We sell garden hand tools through garden centres and builders' merchants. Home gardeners ask us for one-handed grass shears with turning blades, for the grass that a mower leaves along beds, walls and trees.

1. Volume is 100,000 a year. Works cost should be at most 5.00 euros, without packing.
2. They must work in either hand, in a thin glove. Allow for four fingers 85 mm across and 22 mm thick, and a reach from palm to fingers of at most 75 mm.
3. The user must be able to cut flat or upright with a straight wrist. The blades turn 90 degrees each way, in steps of 30 degrees or less, without tools. A step takes at most 1.2 N m, and the blades stay put in the cut.
4. Cutting length is at least 100 mm. The tips open at least 45 mm, and the shears cut right to the tips.
5. Thick grass takes at most 100 N at the fingers. The shears open again by themselves.
6. They survive a 200 N squeeze with the blades jammed on a twig.
7. They are at most 350 mm long and weigh at most 300 g.
8. The thumb of the working hand locks them shut for storage. They must not lock while open.
9. They live outdoors, with rain, wet grass, soil and sun, and they will be left on the lawn.
10. The edges last a season, about 50,000 cuts, and take a hand stone. The owner can take up wear with household tools.

We have our own presses, grinding, injection moulding and assembly. Suppliers nearby do die casting, forging, turning, cold heading, sintering, extrusion, tube work, springs, heat treatment, plating, painting and standard hardware.

## Design

## What the hand can give

Thick grass needs, I assume, 2 N m at the blade pivot. Through a swing of 29 degrees that is 1.0 J. A return spring of about 60 N over a 9 mm stroke adds 0.5 J. Spread over 25 mm of finger travel, this takes 62 N before friction. With 15 mm of travel it would take 104 N, over the limit. More travel would eat into the 75 mm reach, so I stay at 25 mm: the reach is then at most 68 mm open, and about 40 mm shut at the middle of the bar.

The palm rests on a fixed grip. The fingers go through a closed loop and pull it up. The loop turns on a pin 74 mm ahead of the middle of the finger bar.

The twig sets the strength. 200 N x 74 mm is 14.8 N m. The rod that the loop pulls runs 25 to 28 mm from the pin, so it sees up to 600 N. Less the spring, about 540 N reaches the blade.

## Getting the pull through a turning joint

| Choice | Taken | Rejected | Why it loses |
|---|---|---|---|
| Drive | Rod on the swivel axis, pulling a plunger with a side arm | Straight rod from loop to blade | It starts 29 mm off the axis at the blade and is still 16 mm off at the joint face, where it would sweep half a circle |
| | | Bevel gears on the axis | Turning the head would also swing the blade |
| Clicks | Spring tongue moulded into the body | Ball and coil spring | Two more pieces to buy and fit, against a 5 euro cost |
| Frame | Glass-filled nylon | Zinc die casting | Five times as dense, against a 300 g limit |
| Lock | Thumb slide on the shoulder | Catch at the handles' ends | Needs the other hand |

On the axis, the rod pulls alike at every head angle. Its ball head lets the plunger turn round it and lets the rod tilt up to 3 degrees as the loop swings.

The blade's resistance acts 17 mm to the side of the axis and 23 mm below it, which tries to cock the plunger. So the plunger is guided over 31 mm, or 19 mm on the side that is slotted for its arm. Play is 0.15 mm a side with the blades shut and 0.24 mm open, which leaves room for wet nylon to swell.

The blade loads the drive pin 13.9 mm below the arm. 540 N x 13.9 mm on a 5 mm pin gives 600 MPa, so the pin is hardened. In the arm it presses with about 72 MPa at the mouth of its hole. That is above the yield of acetal, so the plunger is glass-filled nylon.

## Edges that meet from heel to tip

The upper blade is fixed and the lower one swings under it. Three walls of a recess in the head take the fixed blade's thrust, and two screws only hold it in. The moving blade sweeps over the screw heads, which are 1.65 mm high and lie 0.1 mm below the face. That needs 1.75 mm of blade, so both blades are 1.9 mm thick.

A coil on the pivot bolt presses the blades together with 40 N. The moving blade is made with a 2.7 mm bow, so that the edges press where they cross. Its heel rides on the fixed blade's tang, 18 mm behind the pivot, which keeps it from tipping away.

## Clicking round without wandering

The head's tube turns in a barrel in the body. Nine notches, 22.5 degrees apart, divide each quarter turn into four. The tongue is 12.3 mm long and tapers from 1.6 to 1.0 mm. Its tooth lifts 0.7 mm, which strains the root by about 1.3%. Spring and rod both press the head back against the body, so squeezing also clamps it. A spring pin in a groove keeps the head in.

Friction sets the tongue's thickness. Tapering from 1.8 to 1.1 mm, it would take about 1.0 N m a step, but 1.35 N m if friction is high, which is over the limit of 1.2 N m. So it is a tenth thinner, which lowers its force to 0.9³ = 73%. Even if 0.3 of the 1.35 N m is friction under the return spring, that leaves 1.05 x 0.73 + 0.3 = 1.07 N m. The same sum turns the 1.0 N m into 0.7 x 0.73 + 0.3 = 0.81 N m. But the clicks also hold the blades less firmly, which must be tested too.

## Locking only when shut

Two hooks on the slide pass under a horn on the loop. The horn is an arc about the handle pin, so until the loop is nearly shut it stops the slide after about 0.4 mm. The return spring loads the hooks square to their travel and cannot push the slide back.

## Pieces for 100,000 a year

Moulds and press tools pay at this volume. Unlike plastics run on each other at the swivel, the plunger and the loop's eye.

| Piece | Material | Process and what it asks |
|---|---|---|
| Body | PA6-GF30 | Moulded with side cores; the channel is open underneath, with drafted walls |
| Loop lever | PA6-GF30 | Moulded, parted on its middle plane; loop drafted both ways |
| Plunger | PA6-GF30 | Moulded along its axis, hollow from both ends |
| Swivel head | Acetal, UV-stabilised | Moulded along its axis; bore, slot and nut channel lie that way |
| Lock slide | Acetal, UV-stabilised | Moulded with side cores; snap arms long enough to spring |
| Cross pin | Acetal | Moulded with a pocket for the rod's nut |
| Blades | Steel C45 | Stamped, hardened, bevelled, lacquered black, then sharpened; 1 mm of edge stock removes the die's roll |
| Handle pin, pull rod | Steel C10C | Cold headed, zinc plated |
| Blade pin, pivot bolt | Steel 23MnB4 | Cold headed, hardened, zinc plated |
| Two springs | Spring steel | Coiled, plated, baked |

Bought parts are two 3 x 10 mm countersunk screws for plastics, two M5 lock nuts, an M3 washer, a nylon washer and a 2 x 20 mm spring pin.

## Putting it together

1. Put a nut in the cross pin and the cross pin in the loop's eye. Set the loop in the body, push in the handle pin, add its washer and roll the tail over.
2. Snap in the lock slide.
3. Slide the second nut into the head, push the head into the barrel and press in the spring pin.
4. Press the blade pin hot into the plunger. Fit the return spring and the greased plunger, and screw the rod through into its nut.
5. Screw on the fixed blade. Add the moving blade, nylon washer, coil and pivot bolt.
6. Turn the rod until the shut tips cross by 2 mm.

## Check against the brief

| Target | Verdict |
|---|---|
| 5.00 euros | Not costed. The moulded tongue, the snapped-in slide and the rolled pin serve it |
| Fingers, reach, either hand | Met: opening 95 x 28 mm at its middle, reach 68 mm; grip, loop and slide are alike on both sides |
| 90 degrees each way, steps of 30 or less | Met: four steps of 22.5 each way, from flat to upright |
| 1.2 N m a step, stays put | To be tested: estimated 0.8 N m, or 1.07 N m if friction is high; the thin tongue's hold in the cut is still to be shown |
| Cutting length 100 mm | Met: 122 mm of edge, of which about 115 mm cuts with all play counted |
| Tips open 45 mm | Met: 67 mm, or about 55 mm with all play counted |
| Cuts to the tips | Met once set, as the tips then cross by 2 mm; to be confirmed by a cut on each tool |
| 100 N in thick grass | To be tested: estimated 80 N greased, 90 N dry |
| Opens by itself | To be tested: the spring still pushes with 53 N when open, but the friction of blades and plunger, dry and dirty, has yet to be worked out against it |
| 200 N on a twig | To be tested: 600 MPa in the blade pin, of about 1,100; 42 MPa in the rod's thread; an estimated 72 MPa at the loop's root and as much in the plunger's arm, where moist nylon breaks at about 110 |
| 350 mm | Met: 315 mm at rest, 316 mm in mid-stroke |
| 300 g | Estimated 245 g, to be weighed |
| Thumb lock, only when shut | Met: until the loop is nearly shut, the slide gets only 0.4 mm of its 6 mm travel |
| Outdoors | To be tested; the open underside drains, but the ground edges are bare steel and want oil, which shears left on the lawn don't get. Stainless blades, or the buyer's leave to ask for oiling, are still open, and the nylon needs a UV-stabilised grade too |
| 50,000 cuts, hand stone | To be tested, at about 52 HRC |
| Household tools | Met: 4 mm hexagon key and 10 mm spanner |

The weak spot is play in the drive, which takes up about 6 mm at the tips. Untouched, the tips are shaped to cross by 3.7 mm, so every tool needs its rod set. The setting is coarse, as one turn moves the tips 6.6 mm. Play also cuts the swing from 29 to about 24 degrees.

design.py (build123d, millimetres) builds the pieces and their assembly, and ends with product, the parts list, where each made piece names the folder of its shop programs. Its other words: bodies: what moves as one, the first standing still; joins: how the copies of a body hold; joints: a tree, each at 0 in the pose drawn; after: joints that move first; holds_by: the pair that keeps a setting, or hand, or load; stops: copies that meet at the end of a range; loops: pins that close a linkage; followers: pushed along until they touch; springs: their two ends; order: each copy with the way it comes from, and how far; show: about six seconds of the product at work; stands: false if it is held, hung or bolted down; set: formed after fitting; along: threaded on before the wire is fixed; limbs: a latch, tab or flap that bends as part of its piece; yearly: how many are made in a year; spec: the ratings, loads, sizes and flows of such a product; turn: leaves its place by turning. Part 1 of 2:

FILE: design.py
"""The swivel axis is X, and x = 0 is the face between head and body."""
from math import acos, atan2, cos, degrees, dist, hypot, radians, sin, tan

from build123d import *


PLAY = 0.2
DRAFT = 0.6
SLOPE = tan(radians(DRAFT))
WALL, EDGE_R = 2.6, 0.8

# Body: a box round the swivel barrel, and a channel that rises from it to form neck and grip
BOX_R, BOX_L, BOX_FOOT, BOX_FRONT = 16.5, 36, -16, 4.2
BOX_WALL, BOX_LIP, BOX_CORNERS, FLANGE_Y = 2.4, 1.8, (1.5, 3), -8.5
BARREL_L, BELLY_Y, BELLY_R, BELLY_W = 24.5, -14.7, 25, 22
TONGUE_W, TONGUE_ROOT, TONGUE_GAP = 11, 7, 2.8
NECK_HALF, NECK_LEAN, WIDEST_X = 12.8, 3.9, 85
SHOULDER_AT, SHOULDER_R, SHOULDER_EDGE = (106, -10.5), 108, 1.6
RIM = [(32.5, 10), (36.6, 19.5), (41, 27), (48.2, 36.5), (58, 46), (70.5, 54.8), (84, 61.8), (97, 66.6), (122, 73), (140, 78)]
PEAK_X, RIM_R = 44, 1.2
GRIP = [  # x, crest outside, roof inside, corner radius
    (52, 72, 69, 3.3), (62, 70.3, 67.5, 4.8), (74, 72.8, 69.9, 6), (87, 79, 76, 6.4), (100, 83.6, 80.8, 7),
    (112, 86, 83.2, 7.3), (122, 86.6, 83.8, 7.4), (128, 85.6, 82.7, 7.4), (133, 82.8, 79.3, 7.4), (136.5, 79.3, 75, 7.4),
    (138.5, 76, 71.5, 7.4)]
RIB_AT, RIB_T = (122, 76), 2
SHELF_Y, SHELF_T = 48.5, 3
HINGE = (26, 27)
HINGE_D, RIVET_D, RIVET_H, RIVET_GRIP = 5, 6.6, 1, 20.8
PIN_WASHER = (3.2, 7, 0.5)  # bore, outside, thickness of ISO 7089 M3
PIN_SEAT_D, TAIL_D, TAIL_BORE, ROLL_D, ROLL_H = 4.85, 3.1, 2.1, 4.8, 0.5
TAIL_Z = -RIVET_GRIP / 2 - 0.1

# Swivel: the head's tube turns in the barrel, and the tooth of a spring tongue drops into its notches
TUBE_R, TUBE_L, TUBE_FLOOR = 12.2, 21.6, 19.5
WINDOW_X, WINDOW_Z, WINDOW_H = 11, 3.2, 4
KEEPER_X, KEEPER_Y, KEEPER_Z, KEEPER_D, KEEPER_L = 7.5, 11.7, -11, 2, 20  # spring pin ISO 8752 in a groove round the tube
BORE_R = TUBE_R + 0.15
STOP_X, STOP_HALF, STOP_Z = 22, 5.5, 5.5
TONGUE_END, TONGUE_Y = TUBE_FLOOR - PLAY, -TUBE_R - 0.25
TONGUE_T = (1.52, 0.79)  # at root and tip, before draft
SWIVEL, INDEX_STEP = 180, 22.5
NOTCH_R, NOTCH_W, NOTCH_L, FLANK = TUBE_R - 0.9, 1.2, 5, 45

# Head and plunger
HEAD_L, SEAT_Z, LIP_H = 26, -20.5, 1.5
RECESS_Y, RECESS_END, SIDE_Y = (-13, 12), -2, 13.7
HEAD_DRAFT, HEAD_EDGE, MOUTH_R, MOUTH_L = 0.8, 2.5, 11, 2.5
SKIN, SEAT_T, FRONT_T = 2, 2.2, 3.5
PLUNGER_R, NOSE_X, NOSE_BORE, NOSE_EDGE = 9.5, -31.5, 10.6, 1.3
ARM_R, ARM_FALL, PIN_TOP = 5, 7, 5
PIN_X, PIN_Y = NOSE_X + ARM_R, 17
ARM_BACK = PIN_X + ARM_R
ARM_CORE_Y, ARM_CORE_D, ARM_CORE_L = 8.8, 3.4, 15
STROKE, OVERTRAVEL = 9, 1.2  # the rod's setting uses the overtravel to take up scatter and wear
SKIRT_END, GUIDE_PLAY = 8.5, 0.15  # play a side with the blades shut, with room for the wet nylon to swell
SLOT_END = ARM_BACK + STROKE + OVERTRAVEL
BALL_X, BALL_R, BALL_PLAY = -24.5, 5, 0.15
SPRING_X, SPRING_SEAT_R, SPRING_BOSS_R = -20, 7.1, 5
PIN_D, COLLAR_D, COLLAR_Z = 5, 5.8, 1
FOOT_D, FOOT_L, PIN_TIGHT = 4, 3.2, 0.04

# Blades, measured from their pivot as they lie when shut
BLADE_T, BLADE_PLAY, TANG_PLAY = 1.9, 0.15, 0.1
SHEAR_Z = SEAT_Z - BLADE_T
PIVOT_X = -20
OPENING = degrees(atan2(PIVOT_X - PIN_X, PIN_Y) + atan2(PIN_X + STROKE - PIVOT_X, PIN_Y))
FIXED_EDGE = [(-145, -0.4), (-68, -3.3), (-23, -2.5)]
FIXED_BACK = [(-18, 19.8), (-91, 13.8), (-145, 2.2)]
MOVING_EDGE = [(-15, 9.1), (-89, 9.3), (-144, 3.3)]
MOVING_BACK = [(-144, 0.5), (-92.5, -8.5), (1.5, -18.2)]
TANG_Y = (RECESS_Y[0] + TANG_PLAY / 2, RECESS_Y[1] - TANG_PLAY / 2)
TANG_END, TANG_R, TANG_CORNER = RECESS_END - PIVOT_X, 3.5, 1
TANG = [(-17, -4.8), (-9, TANG_Y[0]), (TANG_END, TANG_Y[0]), (TANG_END, TANG_Y[1]), (-13.5, TANG_Y[1])]
EAR_Y, EAR_R, TIP_R, SLOT_SPARE = 23.6, 5, 1, 0.6
EAR = [(8, EAR_Y), (-4, EAR_Y), (-10, MOVING_EDGE[0][1])]
HEEL = [Vector(TANG_END, 0).rotate(Axis.Z, angle) for angle in (-35, 0, 15)]
BOW, BOW_AT = 2.7, (-20, -85)  # how far the moving blade's free tip stands past the fixed blade, and its sets
BEVEL, EDGE_ANGLE, LAND = 13, 45, 0.5
EDGE_STOCK = 1  # ground off the blank's edge, with the die's roll and burr

# Blade screws and pivot; the pivot bolt runs in a lock nut that is trapped in the head
SCREW_D, SCREW_L, SCREW_PITCH, SCREW_SUNK = 3, 10, 1.3, 0.1  # sunk below the face that the moving blade sweeps
SCREW_HEAD_D, SCREW_HEAD_H = 5.5, 1.65  # head of ISO 7046 in a countersink of ISO 15065
SCREW_X, SCREW_Y, SCREW_HOLE, PILOT_D, PILOT_L, BOSS_R = -12.5, 7.3, 4, 2.4, 9.2, 3.2
SCREW_PUNCH = 3.5  # the die's hole, which is opened as it is countersunk
SCREWS = [(SCREW_X, SCREW_Y), (SCREW_X, -SCREW_Y)]
SINK_D = SCREW_D + 2 * (SCREW_HEAD_H + SCREW_SUNK)
CORING, CORING_X, CORING_L = ((-8.8, -5.8), (5.8, 11)), 7.5, 8
PIVOT_D, BOLT_D, BOLT_PITCH, BOLT_AF, BOLT_HEAD_H = 6, 5, 0.8, 10, 2.4  # M5
BOLT_THREAD, BOLT_TIP, TAKE_UP, NUT_FLOOR = 2.4, 10.5, 1.2, 1.7
THRUST_WASHER = (6.4, 12, 1)  # bore, outside, thickness

# Springs: wire, outside diameter, active coils, free length, fitted length
RETURN_SPRING = (1.4, 13.5, 14, 73, TUBE_FLOOR - SPRING_X)
BLADE_SPRING = (1.4, 9.3, 2, 9, 8)  # 40 N as set, and 32 N more for a turn of the pivot bolt
WASHER_Z = -BLADE_T - THRUST_WASHER[2]
BOLT_Z = WASHER_Z - BLADE_SPRING[4]
AXIS_Z = -SHEAR_Z - BOLT_Z + BOLT_HEAD_H

# Lever
LOOP_HALF = 9.3
WEB_T, ROOT_T = 4.2, 5.4
LOOP = [  # round the loop: outside, opening at its waist, opening at its mouth
    ((47, 11), (51, 11), (50, 11)), ((49, 21), (52.8, 19), (52.3, 19.4)), ((57.5, 27.5), (59, 23), (58.9, 23.3)),
    ((70, 30.5), (70, 21.5), (70, 26)), ((92, 32), (92, 18.3), (92, 26)), ((117, 30), (116, 19), (116, 25)),
    ((137, 25.3), (135, 19.5), (136, 22)), ((146, 19), (143, 15.5), (143.8, 16.8)), ((150, 8), (146, 7.5), (147, 7.8)),
    ((146, -3.5), (143, -0.7), (143.8, -1.4)), ((130, -11), (129, -7.1), (129.2, -8.1)), ((106, -15), (106, -11), (106, -12)),
    ((80, -12.3), (81, -8.4), (80.7, -9.4)), ((58.5, -4.5), (60.3, -0.9), (59.8, -1.8)), ((50, 2), (53.2, 4.4), (52.4, 3.8))]
WEB_BACK = [(86, 31.5), (57, 25.5), (51, 21), (49.5, 17), (48.8, 11), (50.5, 4), (55, -1)]
WEB_FRONT = [(38, -1), (28.5, 7), (26, 23), (25, 29), (32.4, 50.5), (40, 50.5), (49, 41.5), (49, 39), (46, 34)]
WEB_THROAT, ROOT_AT = (47, 1.3), (45, 35)
WEB_CREST = [(51.5, 29.3), (58, 29.9), (68, 32)]  # runs on along the finger bar as a rib
EYE_RIB = [(27, 7), (30, 7), (27.5, 23), (24.5, 23)]
GROOVE_X, GROOVE_L, GROOVE_W, GROOVE_FLOOR, GROOVE_R = 100, 80, 12.6, (108, 21.5), 250
CROSS, CROSS_D, EYE_R, FORK_GAP = (33, -1), 13, 8.5, 6.4
HUB_D, HUB_HALF = 11, 8
ROD_D, ROD_PITCH, ROD_TAIL, THREAD_L = 5, 0.8, 8, 16  # M5
BALL_FACE, SOCKET_AF, SOCKET_DEPTH = 1.5, 4.08, 3  # for a 4 mm key, 4.02 to 4.095 when plated as in ISO 4762
NUT_AF, NUT_HEX_H, NUT_H, NUT_SEAT = 8, 4.7, 6.2, -0.7  # ISO 7040 M5
ROD_SWAY, ROD_HOLE_R = 4, 5.1  # degrees that the rod tilts, and the room for it
ROD_L = dist((BALL_X, 0), CROSS)
ROD_TILT = degrees(atan2(CROSS[1], CROSS[0] - BALL_X))

# Lock slide
SLIDE_ANGLE = 135
SLIDE_TRAVEL, TRACK_DEPTH = 6, 1.4
BUTTON_L, BUTTON_W, BUTTON_END, BUTTON_H, THUMB_GROOVES = 31, 13.6, 2.4, 7.6, 5
LEG_HALF, LEG_IN, SLOT_HALF, LUG_T = 9, 2.6, 5.2, 2
POST_X, HOOK_Y, HOOK_T, HOOK_LEAD = 2, -20.5, 5.5, (2.5, 0.5)
HOOK_X = POST_X - SLIDE_TRAVEL
HORN_L, HORN_T, HORN_PLAY = 9, 3.5, (0.35, 0.03)  # play to the hook's nose and to its face
FINGER_TIP, FINGER_Y, FINGER_T = -8.6, (-5.6, -1), 1.3
BUMP_X, BUMP_H, BUMP_FLANK, BARB_L, BARB_H = -4.3, 0.4, 30, 3.6, 0.8


def lever_swing():
    """Degrees that the lever turns while the rod draws the plunger through its stroke."""
    ball, crank = (BALL_X + STROKE, 0), dist(HINGE, CROSS)
    reach = dist(HINGE, ball)
    shut = atan2(-HINGE[1], ball[0] - HINGE[0]) + acos((crank**2 + reach**2 - ROD_L**2) / (2 * crank * reach))
    return degrees(shut - atan2(CROSS[1] - HINGE[1], CROSS[0] - HINGE[0]))


SWING = lever_swing()
SLIDE_AT = Pos(*SHOULDER_AT) * Rot(Z=SLIDE_ANGLE - 90) * Pos(0, SHOULDER_R - TRACK_DEPTH)
LEVER_SHUT = Pos(*HINGE) * Rot(Z=SWING) * Pos(*HINGE).inverse()


def block(x, y, z, mode=Mode.ADD):
    """A box between two limits on each axis."""
    with Locations((x[0], y[0], z[0])):
        Box(x[1] - x[0], y[1] - y[0], z[1] - z[0], align=Align.MIN, mode=mode)


def turned(*corners, mode=Mode.ADD):
    """A profile of (x, radius) corners, revolved about X."""
    revolve(Face(Wire.make_polygon(corners)), Axis.X, mode=mode)


def channel(wall):
    """Neck and grip before their rim is cut; with a wall, the room inside them."""
    lean = tan(radians(NECK_LEAN))
    with BuildPart() as part:
        with Locations(SHOULDER_AT):
            Cylinder(SHOULDER_R - wall, 60)
        for side in (1, -1):
            split(bisect_by=Plane((0, 0, side * (NECK_HALF - wall)), z_dir=(SLOPE, -lean, -side)))
        fillet(part.edges().filter_by(GeomType.ELLIPSE), 0.5 if wall else SHOULDER_EDGE)
        block((-5, PEAK_X), (BOX_FOOT, 100), (-20, 20), Mode.INTERSECT)
        sections = [part.faces().sort_by(Axis.X)[-1]]
        for x, crest, roof, radius in GRIP:
            wide = NECK_HALF - wall + SLOPE * (WIDEST_X - abs(x - WIDEST_X))
            half = [(y, wide - y * lean) for y in (crest + (roof - crest) * wall / WALL, BOX_FOOT)]
            with BuildSketch(Plane.YZ.offset(x), mode=Mode.PRIVATE) as section:
                Polygon(*half, *[(y, -z) for y, z in half[::-1]], align=None)
                fillet(section.vertices().group_by(Axis.X)[-1], radius - wall)
            sections.append(section.sketch.face())
        loft(sections)
    return part.part


def neck():
    """Neck and grip, cut to their rim."""
    with BuildPart() as part:
        with BuildSketch():
            with BuildLine():
                Spline(*RIM)
                Polyline(RIM[-1], (RIM[-1][0], 100), (0, 100), (0, RIM[0][1]), RIM[0])
            make_face()
        extrude(amount=BOX_R, both=True)
        add(channel(0), mode=Mode.INTERSECT)
        rim = part.faces().filter_by(GeomType.EXTRUSION).edges()
        fillet(rim.sort_by(Axis.Y)[1:], RIM_R)
        Cylinder(BOX_R - 1, 100, rotation=(0, 90, 0), mode=Mode.SUBTRACT)
    return part.part


def detent(low, high, play):
    """The slide's two bumps, or with play their notches; they slant, to draw with the body's mould."""
    with BuildPart() as part:
        with BuildSketch(Plane.XZ.offset(-low)), Locations((BUMP_X + low, 0)):
            crest, rise = SLOT_HALF + BUMP_H + play, BUMP_H + PLAY
            run = 0.2 + rise / tan(radians(BUMP_FLANK))
            half = [(-run, crest - rise), (-0.2, crest), (0.2, crest), (run, crest - rise)]
            Polygon(*half, *[(-x, -z) for x, z in half], align=None)
        extrude(amount=hypot(high - low, high - low), dir=Vector(1, 1).normalized())
    return part.part


def neck_room():
    """The channel's inside, with a rib near its end, the shelf that stops the lever, and the track and slot of the lock slide."""
    with BuildPart() as part:
        add(channel(WALL))
        turned((0, 0), (BARREL_L, 0), (BARREL_L, BORE_R + WALL - 0.3), (0, BORE_R + WALL), mode=Mode.SUBTRACT)
        block((-5, BARREL_L + 1), (-20, 11), (-20, 20), Mode.SUBTRACT)
        block((-5, KEEPER_X + WALL), (0, KEEPER_Y + KEEPER_D), (-20, 20), Mode.SUBTRACT)
        with BuildSketch():
            with Locations(RIB_AT):
                Trapezoid(RIB_T, 20, 89, rotation=180)
            with Locations((HINGE[0], SHELF_Y)):
                Trapezoid(SHELF_T, 24, 89, rotation=-90)
            with Locations(LEVER_SHUT):
                Polygon(*WEB_FRONT, align=None, mode=Mode.SUBTRACT)
        extrude(amount=10, both=True, mode=Mode.SUBTRACT)
        with Locations(SLIDE_AT):
            block((-40, 40), (-WALL, 5), (-20, 20), Mode.SUBTRACT)
            block((-25, 25), (0, 5), (-BUTTON_W / 2 - PLAY, BUTTON_W / 2 + PLAY))
            block((-LEG_HALF - SLIDE_TRAVEL, LEG_HALF), (-WALL, 0), (-SLOT_HALF, SLOT_HALF))
            with Locations((0, 0), (-SLIDE_TRAVEL, 0)):
                add(detent(-WALL, 0, 0.04))
    return part.part


def arch(radius, foot, flare):
    """A half round on two sides that run down to y = foot, widening by flare degrees."""
    y, z = radius * sin(radians(flare)), radius * cos(radians(flare))
    wide = z + (y - foot) * tan(radians(flare))
    with BuildSketch() as sketch:
        with BuildLine():
            ThreePointArc((z, y), (0, radius), (-z, y))
            Polyline((-z, y), (-wide, foot), (wide, foot), (z, y))
        make_face()
    return sketch.sketch


def box_room():
    """What is open under the box: a pocket on each side of the barrel's belly, and the room behind it."""
    with BuildPart() as part:
        with BuildSketch(), Locations((BOX_FRONT, FLANGE_Y)):
            Trapezoid(BOX_L, 10, 89, align=(Align.MIN, Align.MAX))
        extrude(amount=BOX_R, both=True)
        with BuildSketch(Plane.YZ):
            with Locations((BELLY_Y + BELLY_R, 0)):
                Circle(BELLY_R)
            Trapezoid(BELLY_W, 30, 89, rotation=90, mode=Mode.INTERSECT)
        extrude(amount=BARREL_L + 1, mode=Mode.SUBTRACT)
        with BuildSketch(), Locations((BARREL_L - 0.15, BOX_FOOT - 1)):
            Trapezoid(BOX_L - BARREL_L - BOX_LIP, 2 * BOX_R, 89, align=Align.MIN)
        extrude(amount=BOX_R, both=True)
        with BuildSketch(Plane.YZ):
            add(arch(BOX_R - BOX_WALL, BOX_FOOT - 1, 1), rotation=-90)
        extrude(amount=BOX_L + 1, mode=Mode.INTERSECT)
    return part.part


def index_section(play):
    """Cross-section of a notch in the tube, on its -Y side; with play, of the tooth in it."""
    foot, top = NOTCH_W / 2 - play, NOTCH_W / 2 - play + 1.4 / tan(radians(FLANK))
    corners = [(-NOTCH_R - play, foot), (-NOTCH_R - play - 1.4, top)]
    return Face(Wire.make_polygon(corners + [(y, -z) for y, z in corners[::-1]]))


def barrel_bore():
    """The swivel's bore, flat over the tongue; a low wall stays at its end and limits the turn."""
    with BuildPart() as part:
        turned((0, 0), (STOP_X, 0), (STOP_X, BORE_R - STOP_X * SLOPE), (0, BORE_R))
        with BuildSketch(Plane.YZ.offset(STOP_X)):
            Circle(BORE_R - STOP_X * SLOPE)
            split(bisect_by=Plane.YZ.offset(-STOP_HALF - 0.02))
        extrude(amount=BARREL_L - STOP_X + 0.5)
        with BuildSketch(Plane.YZ), Locations((TONGUE_Y, 0)):
            Rectangle(3, TONGUE_W + TONGUE_GAP - 0.4, align=(Align.MIN, Align.CENTER))
        extrude(amount=STOP_X, taper=DRAFT)
    return part.part


def make_body():
    with BuildPart() as part:
        with BuildSketch(Plane.YZ):
            add(arch(BOX_R, BOX_FOOT, DRAFT), rotation=-90)
        extrude(amount=BOX_L)
        for end, radius in zip((0, -1), BOX_CORNERS):
            fillet(part.edges().filter_by(Axis.Z).group_by(Axis.Y)[0].sort_by(Axis.X)[end], radius)
        fillet([edge for edge in part.edges() if abs(edge.center().Z) > 1 or edge.center().Y > 0], EDGE_R)
        add(box_room(), mode=Mode.SUBTRACT)
        add(barrel_bore(), mode=Mode.SUBTRACT)
        # Spring tongue, tapered to spread its strain; its tooth indexes the head
        with BuildSketch(Plane.XZ.offset(-FLANGE_Y - 1)) as slit:
            with Locations((TONGUE_ROOT, 0)):
                Rectangle(STOP_X - TONGUE_ROOT, TONGUE_W + 2 * TONGUE_GAP, align=(Align.MIN, Align.CENTER))
                Rectangle(TONGUE_END - TONGUE_ROOT + 0.1, TONGUE_W, align=(Align.MIN, Align.CENTER), mode=Mode.SUBTRACT)
            fillet(slit.vertices().group_by(Axis.X)[-1], 2.5)
            fillet(slit.vertices().group_by(Axis.X)[0], 1)
        extrude(amount=10, taper=-1, mode=Mode.SUBTRACT)
        with BuildSketch():
            Polygon((BOX_FRONT + 0.3, BELLY_Y - 0.1), (TONGUE_END + 0.5, BOX_FOOT), (TONGUE_END + 0.5, TONGUE_Y - TONGUE_T[1]),
                    (TONGUE_ROOT, TONGUE_Y - TONGUE_T[0]), align=None)
        extrude(amount=(TONGUE_W + TONGUE_GAP) / 2, both=True, mode=Mode.SUBTRACT)
        with BuildPart():
            extrude(Plane.YZ.offset(TONGUE_END) * index_section(0.02), NOTCH_L, dir=(-1, 0, 0))
            split(bisect_by=Plane((TONGUE_END - 2, -NOTCH_R, 0), z_dir=(0.5, -1, 0)))
        # Neck and grip, the seats of the handle pin, and a blind hole for the pin that keeps the head
        add(neck())
        add(neck_room(), mode=Mode.SUBTRACT)
        with Locations(*[Plane((*HINGE, side * (RIVET_GRIP / 2 + 2)), z_dir=(0, 0, side)) for side in (1, -1)]):
            CounterBoreHole(PIN_SEAT_D / 2, (PIN_WASHER[1] + PLAY) / 2, 2, 8)
        with BuildSketch(Plane.XY.offset(KEEPER_Z + KEEPER_L)), Locations((KEEPER_X, KEEPER_Y)):
            Circle(KEEPER_D / 2)
        extrude(amount=-2 * BOX_R, mode=Mode.SUBTRACT)
    return part.part


def loop_half():
    """The loop above its middle plane: a drafted band with a rounded edge, round an opening that flares."""
    with BuildPart() as part:
        for band in (((LOOP_HALF, 0), (0.9, 0.15)), ((0.9, 0.15), (0.35, 0.3), (0, 0.75))):
            for below, inset in band:
                with BuildSketch(Plane.XY.offset(LOOP_HALF - below)):
                    with BuildLine():
                        Spline(*[Vector(out) + (Vector(waist) - out).normalized() * inset for out, waist, _ in LOOP], periodic=True)
                    make_face()
            loft()
        for rise, flare in ((0, 0), (0.4, 0.07), (0.7, 0.2), (0.9, 0.48), (1.01, 1)):
            with BuildSketch(Plane.XY.offset(rise * LOOP_HALF)):
                with BuildLine():
                    Spline(*[Vector(waist) + (Vector(mouth) - waist) * flare for _, waist, mouth in LOOP], periodic=True)
                make_face()
        loft(mode=Mode.SUBTRACT)
    return part.part


def bar_groove():
    """The finger bar is cored out from the side that faces the grip, round a rib in line with the web."""
    x, floor = GROOVE_FLOOR
    with BuildPart() as part:
        with BuildSketch(Plane.YZ.offset(x)) as section:
            with Locations((floor + 2 * GROOVE_R - 8, 0)):
                Trapezoid(GROOVE_W, 16, 88.5, rotation=-90)
                fillet(section.vertices().group_by(Axis.X)[-1], 4.5)
                Trapezoid(WEB_T, 17, 89, rotation=90, mode=Mode.SUBTRACT)
        revolve(axis=Axis((x, floor + GROOVE_R, 0), (0, 0, 1)))
        with BuildSketch(Plane.XZ.offset(-floor + 1)):
            with Locations((GROOVE_X, 0)):
                SlotOverall(GROOVE_L, GROOVE_W + 1)
        extrude(amount=-20, taper=-2, mode=Mode.INTERSECT)
    return part.part

def fork_room():
    """The gap in the eye through which the rod enters, and the slot that guides its tail."""
    with BuildPart() as part:
        with BuildSketch():
            with BuildLine():
                seat = CenterArc(CROSS, CROSS_D / 2 + 0.1, -55, 143)
                roof = PolarLine(seat @ 1, 60, 178)
                Polyline(roof @ 1, (-30, -12), ((seat @ 0).X, -11), seat @ 0)
            make_face()
        extrude(amount=LOOP_HALF)
        split(bisect_by=Plane((CROSS[0] + CROSS_D / 2, 0, FORK_GAP / 2 + 0.05), z_dir=(-SLOPE, 0, -1)))
        mirror(about=Plane.XY)
        with BuildSketch(Plane.YZ.offset(CROSS[0] + ROD_TAIL + 3)), Locations((CROSS[1] + 3, 0)):
            Rectangle(12, ROD_D + 0.6, align=(Align.MAX, Align.CENTER))
        extrude(amount=-12, taper=-1)
    return part.part

def horn():
    """An arc about the handle pin: it bars the slide's hooks until the lever is shut, and then rests on them with its end."""
    hinge = (SLIDE_AT.inverse() * Pos(*HINGE)).position
    radius = HOOK_X - hinge.X - HORN_PLAY[0]
    with BuildSketch() as sketch:
        with Locations(hinge):
            Circle(radius)
            Circle(radius - HORN_T, mode=Mode.SUBTRACT)
        with Locations((HOOK_X, HOOK_Y + HORN_PLAY[1])):
            Rectangle(radius, HORN_L, align=(Align.MAX, Align.MIN), mode=Mode.INTERSECT)
        fillet(sketch.vertices(), 0.5)
    return LEVER_SHUT.inverse() * SLIDE_AT * sketch.face()


def make_lever():
    with BuildPart() as part:
        add(loop_half())
        # Web from the loop to the hub and the lock horn, thicker at its root
        with BuildSketch() as web:
            with BuildLine():
                Polyline(*WEB_BACK)
                ThreePointArc(WEB_BACK[-1], WEB_THROAT, WEB_FRONT[0])
                Polyline(*WEB_FRONT)
                Spline(WEB_FRONT[-1], *WEB_CREST, WEB_BACK[0])
            make_face()
        extrude(amount=WEB_T / 2)
        with BuildSketch():
            add(web.sketch)
            with Locations(ROOT_AT):
                Rectangle(20, 40, align=(Align.MIN, Align.MAX), mode=Mode.INTERSECT)
        extrude(amount=ROOT_T / 2)
        with BuildSketch():
            with Locations(HINGE):
                Circle(HUB_D / 2)
        extrude(amount=HUB_HALF, taper=1)
        extrude(horn(), SLOT_HALF + 0.5, taper=1)
        # Eye for the cross pin, ribbed to the hub; its toe meets the barrel when the shears are open
        with BuildSketch(Plane.XY.offset(LOOP_HALF)) as eye:
            with Locations((CROSS[0] - EYE_R, CROSS[1] - EYE_R)):
                Rectangle(2 * EYE_R, 2 * EYE_R + 1.8, align=Align.MIN)
            for x, y, radius in ((-1, -1, EDGE_R), (1, -1, EYE_R + 0.2), (1, 1, EYE_R - 1), (-1, 1, 4)):
                fillet(eye.vertices().sort_by_distance((CROSS[0] + 10 * x, CROSS[1] + 10 * y))[0], radius)
        extrude(amount=-LOOP_HALF, taper=-DRAFT)
        with BuildSketch():
            Polygon(*EYE_RIB, align=None)
        extrude(amount=HUB_HALF - 1, taper=1)
        with Locations(HINGE):
            Hole(HINGE_D / 2)
        with Locations((*CROSS, FORK_GAP / 2)):
            Cone(CROSS_D / 2, CROSS_D / 2 + 10 * SLOPE, 10, align=(Align.CENTER, Align.CENTER, Align.MIN), mode=Mode.SUBTRACT)
        mirror(about=Plane.XY)
        add(fork_room(), mode=Mode.SUBTRACT)
        add(bar_groove(), mode=Mode.SUBTRACT)
    return part.part


def leg_gap():
    """The room between the slide's legs, which also cores out its button."""
    with BuildPart() as part:
        with BuildSketch():
            Polygon((-LEG_HALF - 2, -30), (LEG_HALF + 2, -30), (LEG_HALF + 1, 1.4), (0, 4.9), (-LEG_HALF - 1, 1.4), align=None)
        extrude(amount=SLOT_HALF)
        split(bisect_by=Plane((0, 0, LEG_IN), z_dir=(0, -SLOPE, -1)))
        mirror(about=Plane.XY)
    return part.part


def make_lock_slide():
    end, finger = BUTTON_L / 2, LEG_IN + FINGER_T
    with BuildPart() as part:
        # Peaked button, cored from below
        with BuildSketch() as button:
            with BuildLine():
                ramps = [SagittaArc((-end, BUTTON_END), (0, BUTTON_H), -0.5), SagittaArc((0, BUTTON_H), (end, BUTTON_END), -0.5)]
                Polyline((end, BUTTON_END), (end + 0.1, 0), (-end - 0.1, 0), (-end, BUTTON_END))
            make_face()
            fillet(button.vertices().filter_by_position(Axis.Y, 1, 10), 0.8)
        extrude(amount=BUTTON_W)
        split(bisect_by=Plane((0, 0, BUTTON_W / 2), z_dir=(0, -tan(radians(2)), -1)))
        # Leg with its hook, whose lead-in draws the lever onto its stop, and a spring finger with detent bump and barb
        with BuildSketch(Plane.XY.offset(LEG_IN)) as leg:
            Polygon((POST_X, 0), (POST_X, HOOK_Y), (HOOK_X + HOOK_LEAD[0], HOOK_Y), (HOOK_X, HOOK_Y - HOOK_LEAD[1]),
                    (HOOK_X, HOOK_Y - 4), (POST_X, HOOK_Y - HOOK_T), (LEG_HALF - 0.3, HOOK_Y - HOOK_T), (LEG_HALF, -WALL),
                    (LEG_HALF, 0), align=None)
            fillet(leg.vertices().filter_by_position(Axis.Y, -30, HOOK_Y), 0.6)
        extrude(amount=SLOT_HALF - PLAY - LEG_IN)
        block((FINGER_TIP, POST_X), FINGER_Y, (LEG_IN, finger))
        with BuildSketch(Plane.YZ.offset(FINGER_TIP)):
            catch, barb = -WALL - 0.15, SLOT_HALF + BARB_H
            Polygon((FINGER_Y[0], finger), (catch, finger), (catch, barb), (catch - 0.5, barb), align=None)
        extrude(amount=BARB_L)
        mirror(about=Plane.XY)
        add(detent(catch, FINGER_Y[1], 0))
        add(leg_gap(), mode=Mode.SUBTRACT)
        # Lug that meets the slot's end when locked
        with BuildSketch(Plane.XZ.offset(WALL)), Locations((LUG_T / 2 - LEG_HALF + 0.05, 0)):
            Rectangle(LUG_T, LUG_T)
        extrude(amount=-WALL - 3, taper=-1)
        # Thumb grooves
        with Locations(*[ramp @ ((k + 1) / (THUMB_GROOVES + 1)) + (0, 0.35) for ramp in ramps for k in range(THUMB_GROOVES)]):
            Cylinder(0.75, BUTTON_W - 4, mode=Mode.SUBTRACT)
    return part.part


def head_pockets():
    """Coring between the head's skin and the sleeve that guides the plunger, open to the back."""
    with BuildPart() as part:
        for depth, beside_slot in ((HEAD_L - FRONT_T, True), (-SLOT_END - WALL, False)):
            with BuildSketch(Plane.YZ):
                add(arch(BOX_R - SKIN, SEAT_Z + SEAT_T, 0))
                Circle(TUBE_R + 0.05, mode=Mode.SUBTRACT)
                half = SCREW_Y + BOSS_R if beside_slot else NUT_AF / 2 + SEAT_T
                with Locations((0, -PLUNGER_R)):
                    Rectangle(2 * half, 30, align=(Align.CENTER, Align.MAX), mode=Mode.SUBTRACT)
                if beside_slot:
                    Polygon((0, -20), (20, -20), (20, 10), (0, 10), align=None, mode=Mode.SUBTRACT)
                else:
                    Polygon((-12, -20), (20, -20), (20, 8), (0, 8), (0, -8), (-12, -8), align=None, mode=Mode.INTERSECT)
            extrude(amount=-depth, taper=DRAFT)
    return part.part


def nut_channel():
    """The pivot's nut slides in from the back, up to a pointed end that centres it."""
    wide = NUT_AF + 0.05
    point = PIVOT_X - wide * tan(radians(30))
    with BuildPart() as part:
        with BuildSketch(Plane.YZ.offset(point)), Locations((0, SEAT_Z + NUT_FLOOR)):
            Rectangle(wide, NUT_H + 0.05, align=(Align.CENTER, Align.MIN))
        extrude(amount=1 - point, taper=-DRAFT)
        for side in (1, -1):
            split(bisect_by=Plane((point, 0, 0), z_dir=Vector(1, 0).rotate(Axis.Z, side * 30)))
    return part.part


def guide(x):
    """Radius of the head's bore, which tapers like the plunger's skirt."""
    return PLUNGER_R + GUIDE_PLAY - (x - PIN_X - STROKE) * SLOPE


def head_bore():
    """Mouth, the plunger's guide, the spring's seat and the hole for the rod."""
    step, end = MOUTH_L - HEAD_L, SKIRT_END + STROKE + OVERTRAVEL
    with BuildPart() as part:
        turned((-HEAD_L, 0), (TUBE_L, 0), (TUBE_L, ROD_HOLE_R), (TUBE_FLOOR, ROD_HOLE_R + 0.1), (TUBE_FLOOR, SPRING_SEAT_R),
               (end, SPRING_SEAT_R + 0.5), (end, guide(end)), (step, guide(step)), (step, MOUTH_R - 0.1), (-HEAD_L, MOUTH_R))
    return part.part


def make_head():
    with BuildPart() as part:
        with BuildSketch(Plane.YZ):
            add(arch(BOX_R, SEAT_Z - 10, 0))
        extrude(amount=-HEAD_L, taper=HEAD_DRAFT)
        for end, radius in ((0, HEAD_EDGE), (-1, EDGE_R)):
            fillet(part.faces().sort_by(Axis.X)[end].edges(), radius)
        split(bisect_by=Plane.XY.offset(SEAT_Z - LIP_H))
        add(head_pockets(), mode=Mode.SUBTRACT)
        add(nut_channel(), mode=Mode.SUBTRACT)
        # Swivel tube with the keeper's groove, index notches and stop rib
        turned((0, 0), (TUBE_L, 0), (TUBE_L, TUBE_R - TUBE_L * SLOPE), (KEEPER_X, TUBE_R - KEEPER_X * tan(radians(1))), (0, TUBE_R))
        chamfer(part.edges().sort_by(Axis.X)[-1], 0.4)
        with BuildSketch(), Locations((KEEPER_X, KEEPER_Y)):
            Rectangle(KEEPER_D + 2 * PLAY, KEEPER_D + 2 * (BORE_R - TUBE_R))
        revolve(axis=Axis.X, mode=Mode.SUBTRACT)
        with BuildSketch(Plane.YZ.offset(TUBE_FLOOR)):
            with PolarLocations(0, round(SWIVEL / INDEX_STEP) + 1, 0, SWIVEL, endpoint=True):
                add(index_section(0))
        extrude(amount=-NOTCH_L, mode=Mode.SUBTRACT)
        with BuildSketch(Plane.YZ.offset(TUBE_L)):
            Circle(TUBE_R - 0.8)
            with Locations((0, STOP_Z)):
                Rectangle(2 * STOP_HALF, 10, align=(Align.CENTER, Align.MIN), mode=Mode.INTERSECT)
        extrude(amount=BARREL_L - TUBE_L - 0.5, taper=1)
        add(head_bore(), mode=Mode.SUBTRACT)
        # Two windows; at each end of the turn one opens the spring's room to the tongue's slit
        with BuildSketch(Plane.XZ):
            with Locations((WINDOW_X, WINDOW_Z)):
                Rectangle(TUBE_FLOOR - WINDOW_X - 0.5, WINDOW_H, align=Align.MIN)
        extrude(amount=TUBE_R, both=True, taper=-1, mode=Mode.SUBTRACT)
        # Slot for the plunger's arm and the blade pin, with room to set the tips
        with BuildSketch(Plane.YZ.offset(SLOT_END)) as slot:
            floor, roof = -guide(SLOT_END) - 0.01, guide(SLOT_END) / cos(radians(ARM_FALL)) + 0.01
            lip = roof - SIDE_Y * tan(radians(ARM_FALL))
            Polygon((0, floor), (SIDE_Y, floor), (SIDE_Y, -30), (20, -30), (20, 20), (SIDE_Y + 1.5, 20), (SIDE_Y, lip), (0, roof),
                    align=None)
            fillet(slot.vertices().sort_by_distance((SIDE_Y, 0))[:2], 1.5)
        extrude(amount=-HEAD_L, taper=-DRAFT, mode=Mode.SUBTRACT)
        # Recess whose three walls take the drive's force off the screws; pivot hole, screw holes, and coring beside the nut
        block((-HEAD_L, RECESS_END), RECESS_Y, (-30, SEAT_Z), Mode.SUBTRACT)
        pivot, room = [(PIVOT_X, 0)], BOLT_TIP + TAKE_UP - BLADE_T
        for places, d, depth in ((pivot, PIVOT_D + PLAY, NUT_FLOOR + 1), (pivot, BOLT_D + PLAY, room), (SCREWS, PILOT_D, PILOT_L)):
            with BuildSketch(Plane.XY.offset(SEAT_Z)), Locations(*places):
                Circle(d / 2)
            extrude(amount=depth, mode=Mode.SUBTRACT)
        with BuildSketch(Plane.XY.offset(SEAT_Z)):
            for low, high in CORING:
                with Locations((PIVOT_X, low)):
                    Rectangle(CORING_X, high - low, align=(Align.CENTER, Align.MIN))
        extrude(amount=CORING_L, taper=1, mode=Mode.SUBTRACT)
    return part.part


def make_plunger():
    with BuildPart() as part:
        # Nose and side arm
        with BuildSketch(Plane.YZ.offset(PIN_X)):
            with BuildLine():
                nose = CenterArc((0, 0), PLUNGER_R, 90 - ARM_FALL, 180 + ARM_FALL)
                top = PolarLine(nose @ 0, 2 * PIN_Y, -ARM_FALL)
                Polyline(top @ 1, (2 * PIN_Y, -PLUNGER_R), nose @ 1)
            make_face()
        extrude(amount=ARM_R + 1, taper=DRAFT, both=True)
        with BuildSketch(), Locations((PIN_X, 0)):
            SlotCenterToCenter(2 * PIN_Y, 2 * ARM_R, rotation=90)
        extrude(amount=20, both=True, mode=Mode.INTERSECT)
        fillet(part.edges().filter_by(Axis.Z, reverse=True).filter_by(lambda edge: abs(edge.center().X - PIN_X) > 1), NOSE_EDGE)
        # Skirt round the spring, front hole and ball seat
        end = PLUNGER_R - (SKIRT_END - EDGE_R - PIN_X) * SLOPE
        turned((PIN_X, 0), (SPRING_X + 2, 0), (SPRING_X + 2, SPRING_BOSS_R - 0.3), (SPRING_X, SPRING_BOSS_R),
               (SPRING_X, SPRING_SEAT_R), (SKIRT_END, SPRING_SEAT_R + 0.3), (SKIRT_END, end - 0.3), (SKIRT_END - EDGE_R, end),
               (PIN_X, PLUNGER_R))
        turned((NOSE_X, 0), (0, 0), (0, ROD_D / 2 + 1.2), (BALL_X, ROD_D / 2 + 0.65), (BALL_X, BALL_R + PLAY),
               (NOSE_X, NOSE_BORE / 2), mode=Mode.SUBTRACT)
        with Locations((BALL_X - BALL_PLAY, 0)):
            Sphere(BALL_R + BALL_PLAY, rotation=(0, 90, 0), mode=Mode.SUBTRACT)
        # Hole for the blade pin, and a core hole slim enough to leave the arm stiff in torsion
        with Locations((PIN_X, PIN_Y)):
            Cylinder(PIN_D / 2, 30, mode=Mode.SUBTRACT)
        with BuildSketch(Plane.XY.offset(-PLUNGER_R)), Locations((PIN_X, ARM_CORE_Y)):
            Circle(ARM_CORE_D / 2)
        extrude(amount=ARM_CORE_L, taper=1, mode=Mode.SUBTRACT)
    return part.part


def bevel(edge, z, way):
    """What is ground off along an arc for a wide bevel and a steep edge; the edge lies at z, and way is 1 if the bevel faces up."""
    arc = Edge.make_three_point_arc(*edge)
    centre = arc.arc_center
    run = LAND / (tan(radians(EDGE_ANGLE)) - tan(radians(BEVEL)))
    profile = [*[(u, u * tan(radians(EDGE_ANGLE))) for u in (-2, run)], (10, LAND + 10 * tan(radians(BEVEL))), (-2, 4)]
    heel = max(arc @ 0, arc @ 1, key=lambda p: p.X)
    inward = (centre - heel).normalized()
    wheel = Face(Wire.make_polygon([heel + inward * u + (0, 0, z + way * v) for u, v in profile]))
    with BuildPart() as part:
        revolve(wheel, Axis(centre, (0, 0, -way)), degrees((arc.length + 3) / arc.radius))
    return part.part


def blank_edge(tip, middle, heel, way):
    """The arc of a cutting edge as it is blanked; its stock lies toward way and begins a little after the heel."""
    return [(x, y + way * EDGE_STOCK) for x, y in (tip, middle, (heel[0] - 3, heel[1]))]


def fixed_outline():
    edge = blank_edge(*FIXED_EDGE, -1)
    with BuildSketch() as sketch:
        with BuildLine():
            ThreePointArc(*edge)
            Polyline(edge[-1], FIXED_EDGE[-1], *TANG, FIXED_BACK[0])
            ThreePointArc(*FIXED_BACK)
            Line(FIXED_BACK[-1], edge[0])
        make_face()
        shoulders, tip = [*TANG[:2], TANG[-1], FIXED_BACK[0]], (edge[0], FIXED_BACK[-1])
        for corners, radius in ((shoulders, TANG_R), (TANG[2:4], TANG_CORNER), (tip, TIP_R)):
            fillet([sketch.vertices().sort_by_distance(corner)[0] for corner in corners], radius)
        Circle(PIVOT_D / 2, mode=Mode.SUBTRACT)
        with Locations((-PIVOT_X, 0)), Locations(*SCREWS):
            Circle(SCREW_PUNCH / 2, mode=Mode.SUBTRACT)
    return sketch.face()


def moving_outline():
    """The ear's slot lets the blade pin run straight. The heel rides on the tang's end, and keeps the edges together."""
    edge = blank_edge(*MOVING_EDGE[::-1], 1)
    lean = degrees(atan2(PIN_Y, PIN_X + STROKE - PIVOT_X))
    near, far = PIN_Y - SLOT_SPARE, hypot(PIN_X - PIVOT_X, PIN_Y) + SLOT_SPARE
    with BuildSketch() as sketch:
        with BuildLine():
            ThreePointArc(*edge[::-1])
            Line(edge[0], MOVING_BACK[0])
            ThreePointArc(*MOVING_BACK)
            RadiusArc(MOVING_BACK[-1], HEEL[0], -2 * TANG_END)
            ThreePointArc(*HEEL)
            Polyline(HEEL[-1], *EAR, MOVING_EDGE[0], edge[-1])
        make_face()
        for corners, radius in (([*EAR, MOVING_BACK[-1], HEEL[0], HEEL[-1]], EAR_R), ((edge[0], MOVING_BACK[0]), TIP_R)):
            fillet([sketch.vertices().sort_by_distance(corner)[0] for corner in corners], radius)
        Circle(PIVOT_D / 2, mode=Mode.SUBTRACT)
        with PolarLocations((near + far) / 2, 1, lean):
            SlotCenterToCenter(far - near, FOOT_D, mode=Mode.SUBTRACT)
    return sketch.face()


def make_fixed_blade():
    with BuildPart() as part:
        extrude(fixed_outline(), BLADE_T, dir=(0, 0, 1))
        with Locations(Pos(-PIVOT_X, 0) * Rot(X=180)), Locations(*SCREWS):
            CounterSinkHole(SCREW_HOLE / 2, SINK_D / 2, BLADE_T, 90)
        add(bevel(FIXED_EDGE, 0, 1), mode=Mode.SUBTRACT)
    return part.part


def make_moving_blade():
    # Made with a bow, so that the edges press on each other where they cross; drawn pressed flat
    with BuildPart() as part:
        extrude(moving_outline(), BLADE_T, dir=(0, 0, 1))
        add(bevel(MOVING_EDGE, BLADE_T, -1), mode=Mode.SUBTRACT)
    return part.part


def spun(profile):
    """A round piece from (radius, z) corners."""
    with BuildPart() as part:
        with BuildSketch(Plane.XZ):
            Polygon(*profile, align=None)
        revolve(axis=Axis.Z)
    return part.part


def ring(bore, outside, length):
    return spun([(bore / 2, 0), (outside / 2, 0), (outside / 2, length), (bore / 2, length)])


def handle_pin_profile():
    """From the root of the tail: shoulder, shank and head."""
    r, head, z = (HINGE_D - PLAY) / 2, RIVET_D / 2, RIVET_GRIP / 2
    return [(TAIL_D / 2, TAIL_Z), (r, TAIL_Z), (r, z), (head, z), (head, z + RIVET_H - 0.3), (head - 0.5, z + RIVET_H), (0, z + RIVET_H)]


def make_handle_pin():
    """Its hollow tail is rolled over a washer that lies on its shoulder, so that setting it loads no plastic."""
    bore, roll, z = TAIL_BORE / 2, ROLL_D / 2, TAIL_Z - PIN_WASHER[2]
    return spun([(0, TAIL_Z), (bore, TAIL_Z), (bore, z), (bore + ROLL_H, z - ROLL_H), (roll - 0.3, z - ROLL_H), (roll, z - 0.2),
                 (roll, z), (TAIL_D / 2, z), *handle_pin_profile()])


def blade_pin_profile():
    """The foot runs in the blade's ear, and the shank sits in the plunger's arm."""
    # It holds by a knurl 0.4 larger than the hole; drawn plain
    r, foot, top = (PIN_D + PIN_TIGHT) / 2, (FOOT_D - BLADE_PLAY) / 2, PIN_TOP - SHEAR_Z
    return [(0, -FOOT_L), (foot - 0.4, -FOOT_L), (foot, 0.4 - FOOT_L), (foot, COLLAR_Z), (COLLAR_D / 2, COLLAR_Z),
            (COLLAR_D / 2, COLLAR_Z + 1), (r, COLLAR_Z + 1.5), (r, top - 0.8), (r - 0.4, top), (0, top)]


def make_blade_pin():
    return spun(blade_pin_profile())


def bolt_profile(thread):
    """Head before it is trimmed, plain journal through both blades, and the end that takes the thread."""
    head, r, under = BOLT_AF / 2 + 0.8, (PIVOT_D - BLADE_PLAY) / 2, BOLT_Z - BOLT_HEAD_H
    return [(0, under), (head - 1, under), (head, under + 0.6), (head, BOLT_Z), (r, BOLT_Z), (r, BLADE_T - PLAY),
            (BOLT_D / 2, BOLT_THREAD - 0.3), (thread / 2, BOLT_THREAD), (thread / 2, BOLT_TIP - 0.5), (BOLT_D / 2 - 0.5, BOLT_TIP),
            (0, BOLT_TIP)]


def make_pivot_bolt():
    """A spanner on its head sets how hard the blade spring presses the blades together."""
    with BuildPart() as part:
        add(spun(bolt_profile(BOLT_D)))
        with BuildSketch():
            RegularPolygon(BOLT_AF / 2, 6, major_radius=False)
        extrude(amount=20, both=True, mode=Mode.INTERSECT)
    return part.part

def make_pull_rod():
    """Its ball turns in the plunger; a key through the plunger's nose sets how far the shut tips cross."""
    with BuildPart() as part:
        Sphere(BALL_R)
        split(bisect_by=Plane.XY.offset(-BALL_FACE))
        Cylinder(ROD_D / 2, ROD_L + ROD_TAIL, align=(Align.CENTER, Align.CENTER, Align.MIN))
        chamfer(part.edges().sort_by(Axis.Z)[-1], 0.5)
        with BuildSketch(Plane.XY.offset(-BALL_FACE)):
            RegularPolygon(SOCKET_AF / 2, 6, major_radius=False)
        extrude(amount=SOCKET_DEPTH, mode=Mode.SUBTRACT)
    return part.part

def make_cross_pin():
    """Turns in the lever's eye, and traps the rod's nut."""
    r = (CROSS_D - PLAY) / 2
    end = [(r - LOOP_HALF * SLOPE, LOOP_HALF - 0.4), (r - 0.5, LOOP_HALF), (3.4, LOOP_HALF), (3.2, LOOP_HALF - 3), (0, LOOP_HALF - 3)]
    with BuildPart() as part:
        add(spun([(a, -b) for a, b in end[::-1]] + [(r, 0)] + end))
        with BuildSketch(Plane.YZ.offset(NUT_SEAT)):
            RegularPolygon(NUT_AF / 2 + 0.05, 6, major_radius=False, rotation=30)
        extrude(amount=10, taper=-DRAFT, mode=Mode.SUBTRACT)
        Cylinder(ROD_D / 2 + 0.15, 20, rotation=(0, 90, 0), mode=Mode.SUBTRACT)
    return part.part


def coil(wire, outer, coils, free, fitted):
    return ring(outer - 2 * wire, outer, fitted)


def make_return_spring():
    return coil(*RETURN_SPRING)


def make_blade_spring():
    return coil(*BLADE_SPRING)


def make_pin_washer():
    return ring(*PIN_WASHER)


def make_thrust_washer():
    return ring(*THRUST_WASHER)


def make_keeper_pin():
    return ring(0.6 * KEEPER_D, KEEPER_D, KEEPER_L)


def make_tang_screw():
    r, head = SCREW_D / 2, SCREW_HEAD_D / 2
    with BuildPart() as part:
        add(spun([(0, -SCREW_L), (r - 0.5, -SCREW_L), (r, 0.8 - SCREW_L), (r, -SCREW_HEAD_H), (head, head - r - SCREW_HEAD_H),
                  (head, 0), (0, 0)]))
        Box(2.6, 0.6, 2.4, mode=Mode.SUBTRACT)
        Box(0.6, 2.6, 2.4, mode=Mode.SUBTRACT)
    return part.part


def make_lock_nut():
    with BuildPart() as part:
        with BuildSketch():
            RegularPolygon(NUT_AF / 2, 6, major_radius=False)
        extrude(amount=NUT_HEX_H)
        add(spun([(0, NUT_HEX_H), (3.75, NUT_HEX_H), (3.2, NUT_H), (0, NUT_H)]))
        Cylinder(ROD_D / 2, 20, mode=Mode.SUBTRACT)
    return part.part


if __name__ == "__main__":
    tool = Pos(Z=AXIS_Z)
    cross = tool * Pos(*CROSS) * Rot(Z=ROD_TILT)
    pivot = tool * Pos(PIVOT_X, 0, SHEAR_Z)
    screw, nut = make_tang_screw(), make_lock_nut()
    assembly = Compound(children=[
        tool * make_body(),  # Body-1
        tool * make_lever(),  # Loop lever-1
        tool * Pos(*HINGE) * make_handle_pin(),  # Handle pin-1
        tool * Pos(*HINGE, TAIL_Z - PIN_WASHER[2]) * make_pin_washer(),  # Pin washer-1
        tool * SLIDE_AT * make_lock_slide(),  # Lock slide-1
        tool * make_head(),  # Swivel head-1
        tool * Pos(KEEPER_X, KEEPER_Y, KEEPER_Z) * make_keeper_pin(),  # Keeper pin-1
        tool * make_plunger(),  # Plunger-1
        tool * Pos(PIN_X, PIN_Y, SHEAR_Z) * make_blade_pin(),  # Blade pin-1
        pivot * make_fixed_blade(),  # Fixed blade-1
        *[tool * Pos(*place, SHEAR_Z + SCREW_SUNK) * Rot(X=180) * screw for place in SCREWS],  # Tang screw
        pivot * Pos(Z=-BLADE_T) * Rot(Z=OPENING) * make_moving_blade(),  # Moving blade-1
        pivot * Pos(Z=WASHER_Z) * make_thrust_washer(),  # Thrust washer-1
        pivot * Pos(Z=BOLT_Z) * make_blade_spring(),  # Blade spring-1
        pivot * make_pivot_bolt(),  # Pivot bolt-1
        tool * Pos(SPRING_X, 0) * Rot(Y=90) * make_return_spring(),  # Return spring-1
        cross * Pos(-ROD_L, 0) * Rot(Y=90) * make_pull_rod(),  # Pull rod-1
        cross * make_cross_pin(),  # Cross pin-1
        cross * Pos(NUT_SEAT, 0) * Rot(Y=90) * nut,  # Lock nut-1
        pivot * Pos(Z=BLADE_T + NUT_FLOOR) * nut,  # Lock nut-2
    ])


def at(x, y=0, z=0):
    return [x, y, z + AXIS_Z]


UP, DOWN, FRONT, BACK = [0, 0, 1], [0, 0, -1], [-1, 0, 0], [1, 0, 0]
ROD_WAY = Vector(1, 0).rotate(Axis.Z, ROD_TILT)
PURPLE, GREEN = "#5630f5 plastic", "#68c22c plastic"
product = {
    "name": "Swivel-head grass shears",
    "yearly": 100000,
    "pieces": {
        "Body": {"folder": "body", "material": "PA6-GF30", "finish": PURPLE},
        "Loop lever": {"folder": "lever", "material": "PA6-GF30", "finish": PURPLE},
        "Handle pin": {"folder": "handle_pin", "material": "cold-heading steel C10C", "finish": "zinc steel", "set": True},
        # Slide and head take a UV-stabilised grade of acetal
        "Lock slide": {"folder": "lock_slide", "material": "acetal (POM)", "finish": GREEN},
        "Swivel head": {"folder": "head", "material": "acetal (POM)", "finish": GREEN},
        "Plunger": {"folder": "plunger", "material": "PA6-GF30", "finish": GREEN},
        "Blade pin": {"folder": "blade_pin", "material": "bolt steel 23MnB4", "finish": "zinc steel"},
        "Fixed blade": {"folder": "fixed_blade", "material": "steel C45", "finish": "black paint"},
        "Moving blade": {"folder": "moving_blade", "material": "steel C45", "finish": "black paint"},
        "Pivot bolt": {"folder": "pivot_bolt", "material": "bolt steel 23MnB4", "finish": "zinc steel",
                       "threads": [{"male": True, "d": BOLT_D, "pitch": BOLT_PITCH,
                                    "from": [0, 0, BOLT_THREAD], "to": [0, 0, BOLT_TIP]}]},
        "Blade spring": {"folder": "blade_spring", "material": "spring steel", "finish": "zinc steel"},
        "Return spring": {"folder": "return_spring", "material": "spring steel", "finish": "zinc steel"},
        "Pull rod": {"folder": "pull_rod", "material": "cold-heading steel C10C", "finish": "zinc steel",
                     "threads": [{"male": True, "d": ROD_D, "pitch": ROD_PITCH,
                                  "from": [0, 0, ROD_L + ROD_TAIL - THREAD_L], "to": [0, 0, ROD_L + ROD_TAIL]}]},
        "Cross pin": {"folder": "cross_pin", "material": "acetal (POM)", "finish": GREEN},
        "Tang screw": {"bought": f"countersunk thread-forming screw for plastics {SCREW_D} x {SCREW_L}, cross recess",
                       "finish": "zinc steel",
                       "threads": [{"male": True, "d": SCREW_D, "pitch": -SCREW_PITCH,
                                    "from": [0, 0, -SCREW_HEAD_H], "to": [0, 0, -SCREW_L]}]},
        "Keeper pin": {"bought": f"spring pin ISO 8752 {KEEPER_D} x {KEEPER_L}", "finish": "stainless steel"},
        "Pin washer": {"bought": "ISO7089 M3"},
        "Thrust washer": {"bought": "nylon washer {} x {} x {}".format(*THRUST_WASHER), "material": "PA6", "finish": "black plastic"},
        "Lock nut": {"bought": "ISO7040 M5"},
    },
    "bodies": {
        "frame": ["Body-1", "Handle pin-1", "Pin washer-1", "Keeper pin-1"],
        "lever": ["Loop lever-1"],
        "rod": ["Pull rod-1", "Cross pin-1", "Lock nut-1"],  # one body once the rod is set in its nut
        "head": ["Swivel head-1", "Fixed blade-1", "Tang screw-1", "Tang screw-2", "Pivot bolt-1", "Lock nut-2",
                 "Blade spring-1", "Return spring-1"],
        "plunger": ["Plunger-1", "Blade pin-1"],
        "blade": ["Moving blade-1", "Thrust washer-1"],
        "slide": ["Lock slide-1"],
    },
    # The blade pin is pressed in hot, so that the nylon flows into its knurl
    "joins": [["Blade pin-1", "Plunger-1", "press"], ["Handle pin-1", "Pin washer-1", "stake"], ["Keeper pin-1", "Body-1", "press"]],
    "joints": [
        {"name": "squeeze", "type": "hinge", "on": "frame", "moves": "lever", "at": at(*HINGE), "axis": UP, "range": [0, SWING]},
        {"name": "swivel", "type": "hinge", "on": "frame", "moves": "head", "at": at(TUBE_L / 2), "axis": FRONT,
         "range": [0, SWIVEL], "holds_by": ["Swivel head-1", "Body-1"]},
        # Ranges of stroke, link and cut hold for the rod as set; for setting, its ball turns all round
        {"name": "stroke", "type": "slide", "on": "head", "moves": "plunger", "at": at(BALL_X), "axis": BACK, "range": [0, STROKE]},
        {"name": "link", "type": "ball", "on": "plunger", "moves": "rod", "at": at(BALL_X), "axis": BACK,
         "range": {"tilt": [-ROD_SWAY, ROD_SWAY], "lean": [-ROD_SWAY, ROD_SWAY], "turn": [0, SWIVEL]}},
        {"name": "cut", "type": "hinge", "on": "head", "moves": "blade", "at": at(PIVOT_X, 0, SHEAR_Z), "axis": DOWN,
         "range": [0, OPENING]},
        # At the end of its travel the slide's hooks also hold squeeze on its stop
        {"name": "lock", "type": "slide", "on": "frame", "moves": "slide", "at": at(*SLIDE_AT.position), "axis": [-1, -1, 0],
         "range": [0, SLIDE_TRAVEL], "after": {"squeeze": SWING}, "holds_by": ["Lock slide-1", "Body-1"]},
    ],
    "loops": [
        *[{"between": ["rod", "lever"], "at": at(*CROSS, side * (FORK_GAP / 2 + 1.5)), "axis": UP} for side in (1, -1)],
        {"between": ["blade", "plunger"], "type": "slot", "at": at(PIN_X, PIN_Y, SHEAR_Z - 1), "axis": UP,
         "along": [PIN_X - PIVOT_X, PIN_Y, 0]},
    ],
    "limbs": [  # tongue and fingers bend along their length, not at a hinge
        {"name": "index tongue", "of": "Body-1",
         "box": [[TONGUE_ROOT + 0.1, BOX_FOOT, -TONGUE_W / 2 - 1], [TUBE_FLOOR, -10, TONGUE_W / 2 + 1]],
         "at": at(TONGUE_ROOT + 0.1, TONGUE_Y - TONGUE_T[0] / 2), "axis": DOWN, "range": [0, 4.2]},
        *[{"name": name, "of": "Lock slide-1", "axis": [side, -side, 0], "range": [0, 7],
           "box": [[FINGER_TIP - 1, FINGER_Y[0] - 1, side * SLOT_HALF - 3], [POST_X - 0.1, FINGER_Y[1] + 0.5, side * SLOT_HALF + 3]],
           "at": at(*(SLIDE_AT * Pos(POST_X - 0.1, sum(FINGER_Y) / 2, side * (LEG_IN + FINGER_T / 2))).position)}
          for name, side in (("upper detent", 1), ("lower detent", -1))],
    ],
    "followers": [
        {"joint": "index tongue", "between": ["index tongue", "Swivel head-1"], "toward": -1},
        *[{"joint": name, "between": [name, "Body-1"], "toward": -1} for name in ("upper detent", "lower detent")],
    ],
    "stops": [
        *[{"joint": "squeeze", "at": end, "between": ["Loop lever-1", "Body-1"]} for end in (0, SWING)],
        *[{"joint": "swivel", "at": end, "between": ["Swivel head-1", "Body-1"]} for end in (0, SWIVEL)],
        *[{"joint": "lock", "at": end, "between": ["Lock slide-1", "Body-1"]} for end in (0, SLIDE_TRAVEL)],
    ],
    "springs": [
        {"copy": "Return spring-1", "from": ["head", at(TUBE_FLOOR)], "to": ["plunger", at(SPRING_X)]},
        {"copy": "Blade spring-1", "from": ["head", at(PIVOT_X, 0, SHEAR_Z + BOLT_Z)],
         "to": ["blade", at(PIVOT_X, 0, SHEAR_Z + WASHER_Z)]},
    ],
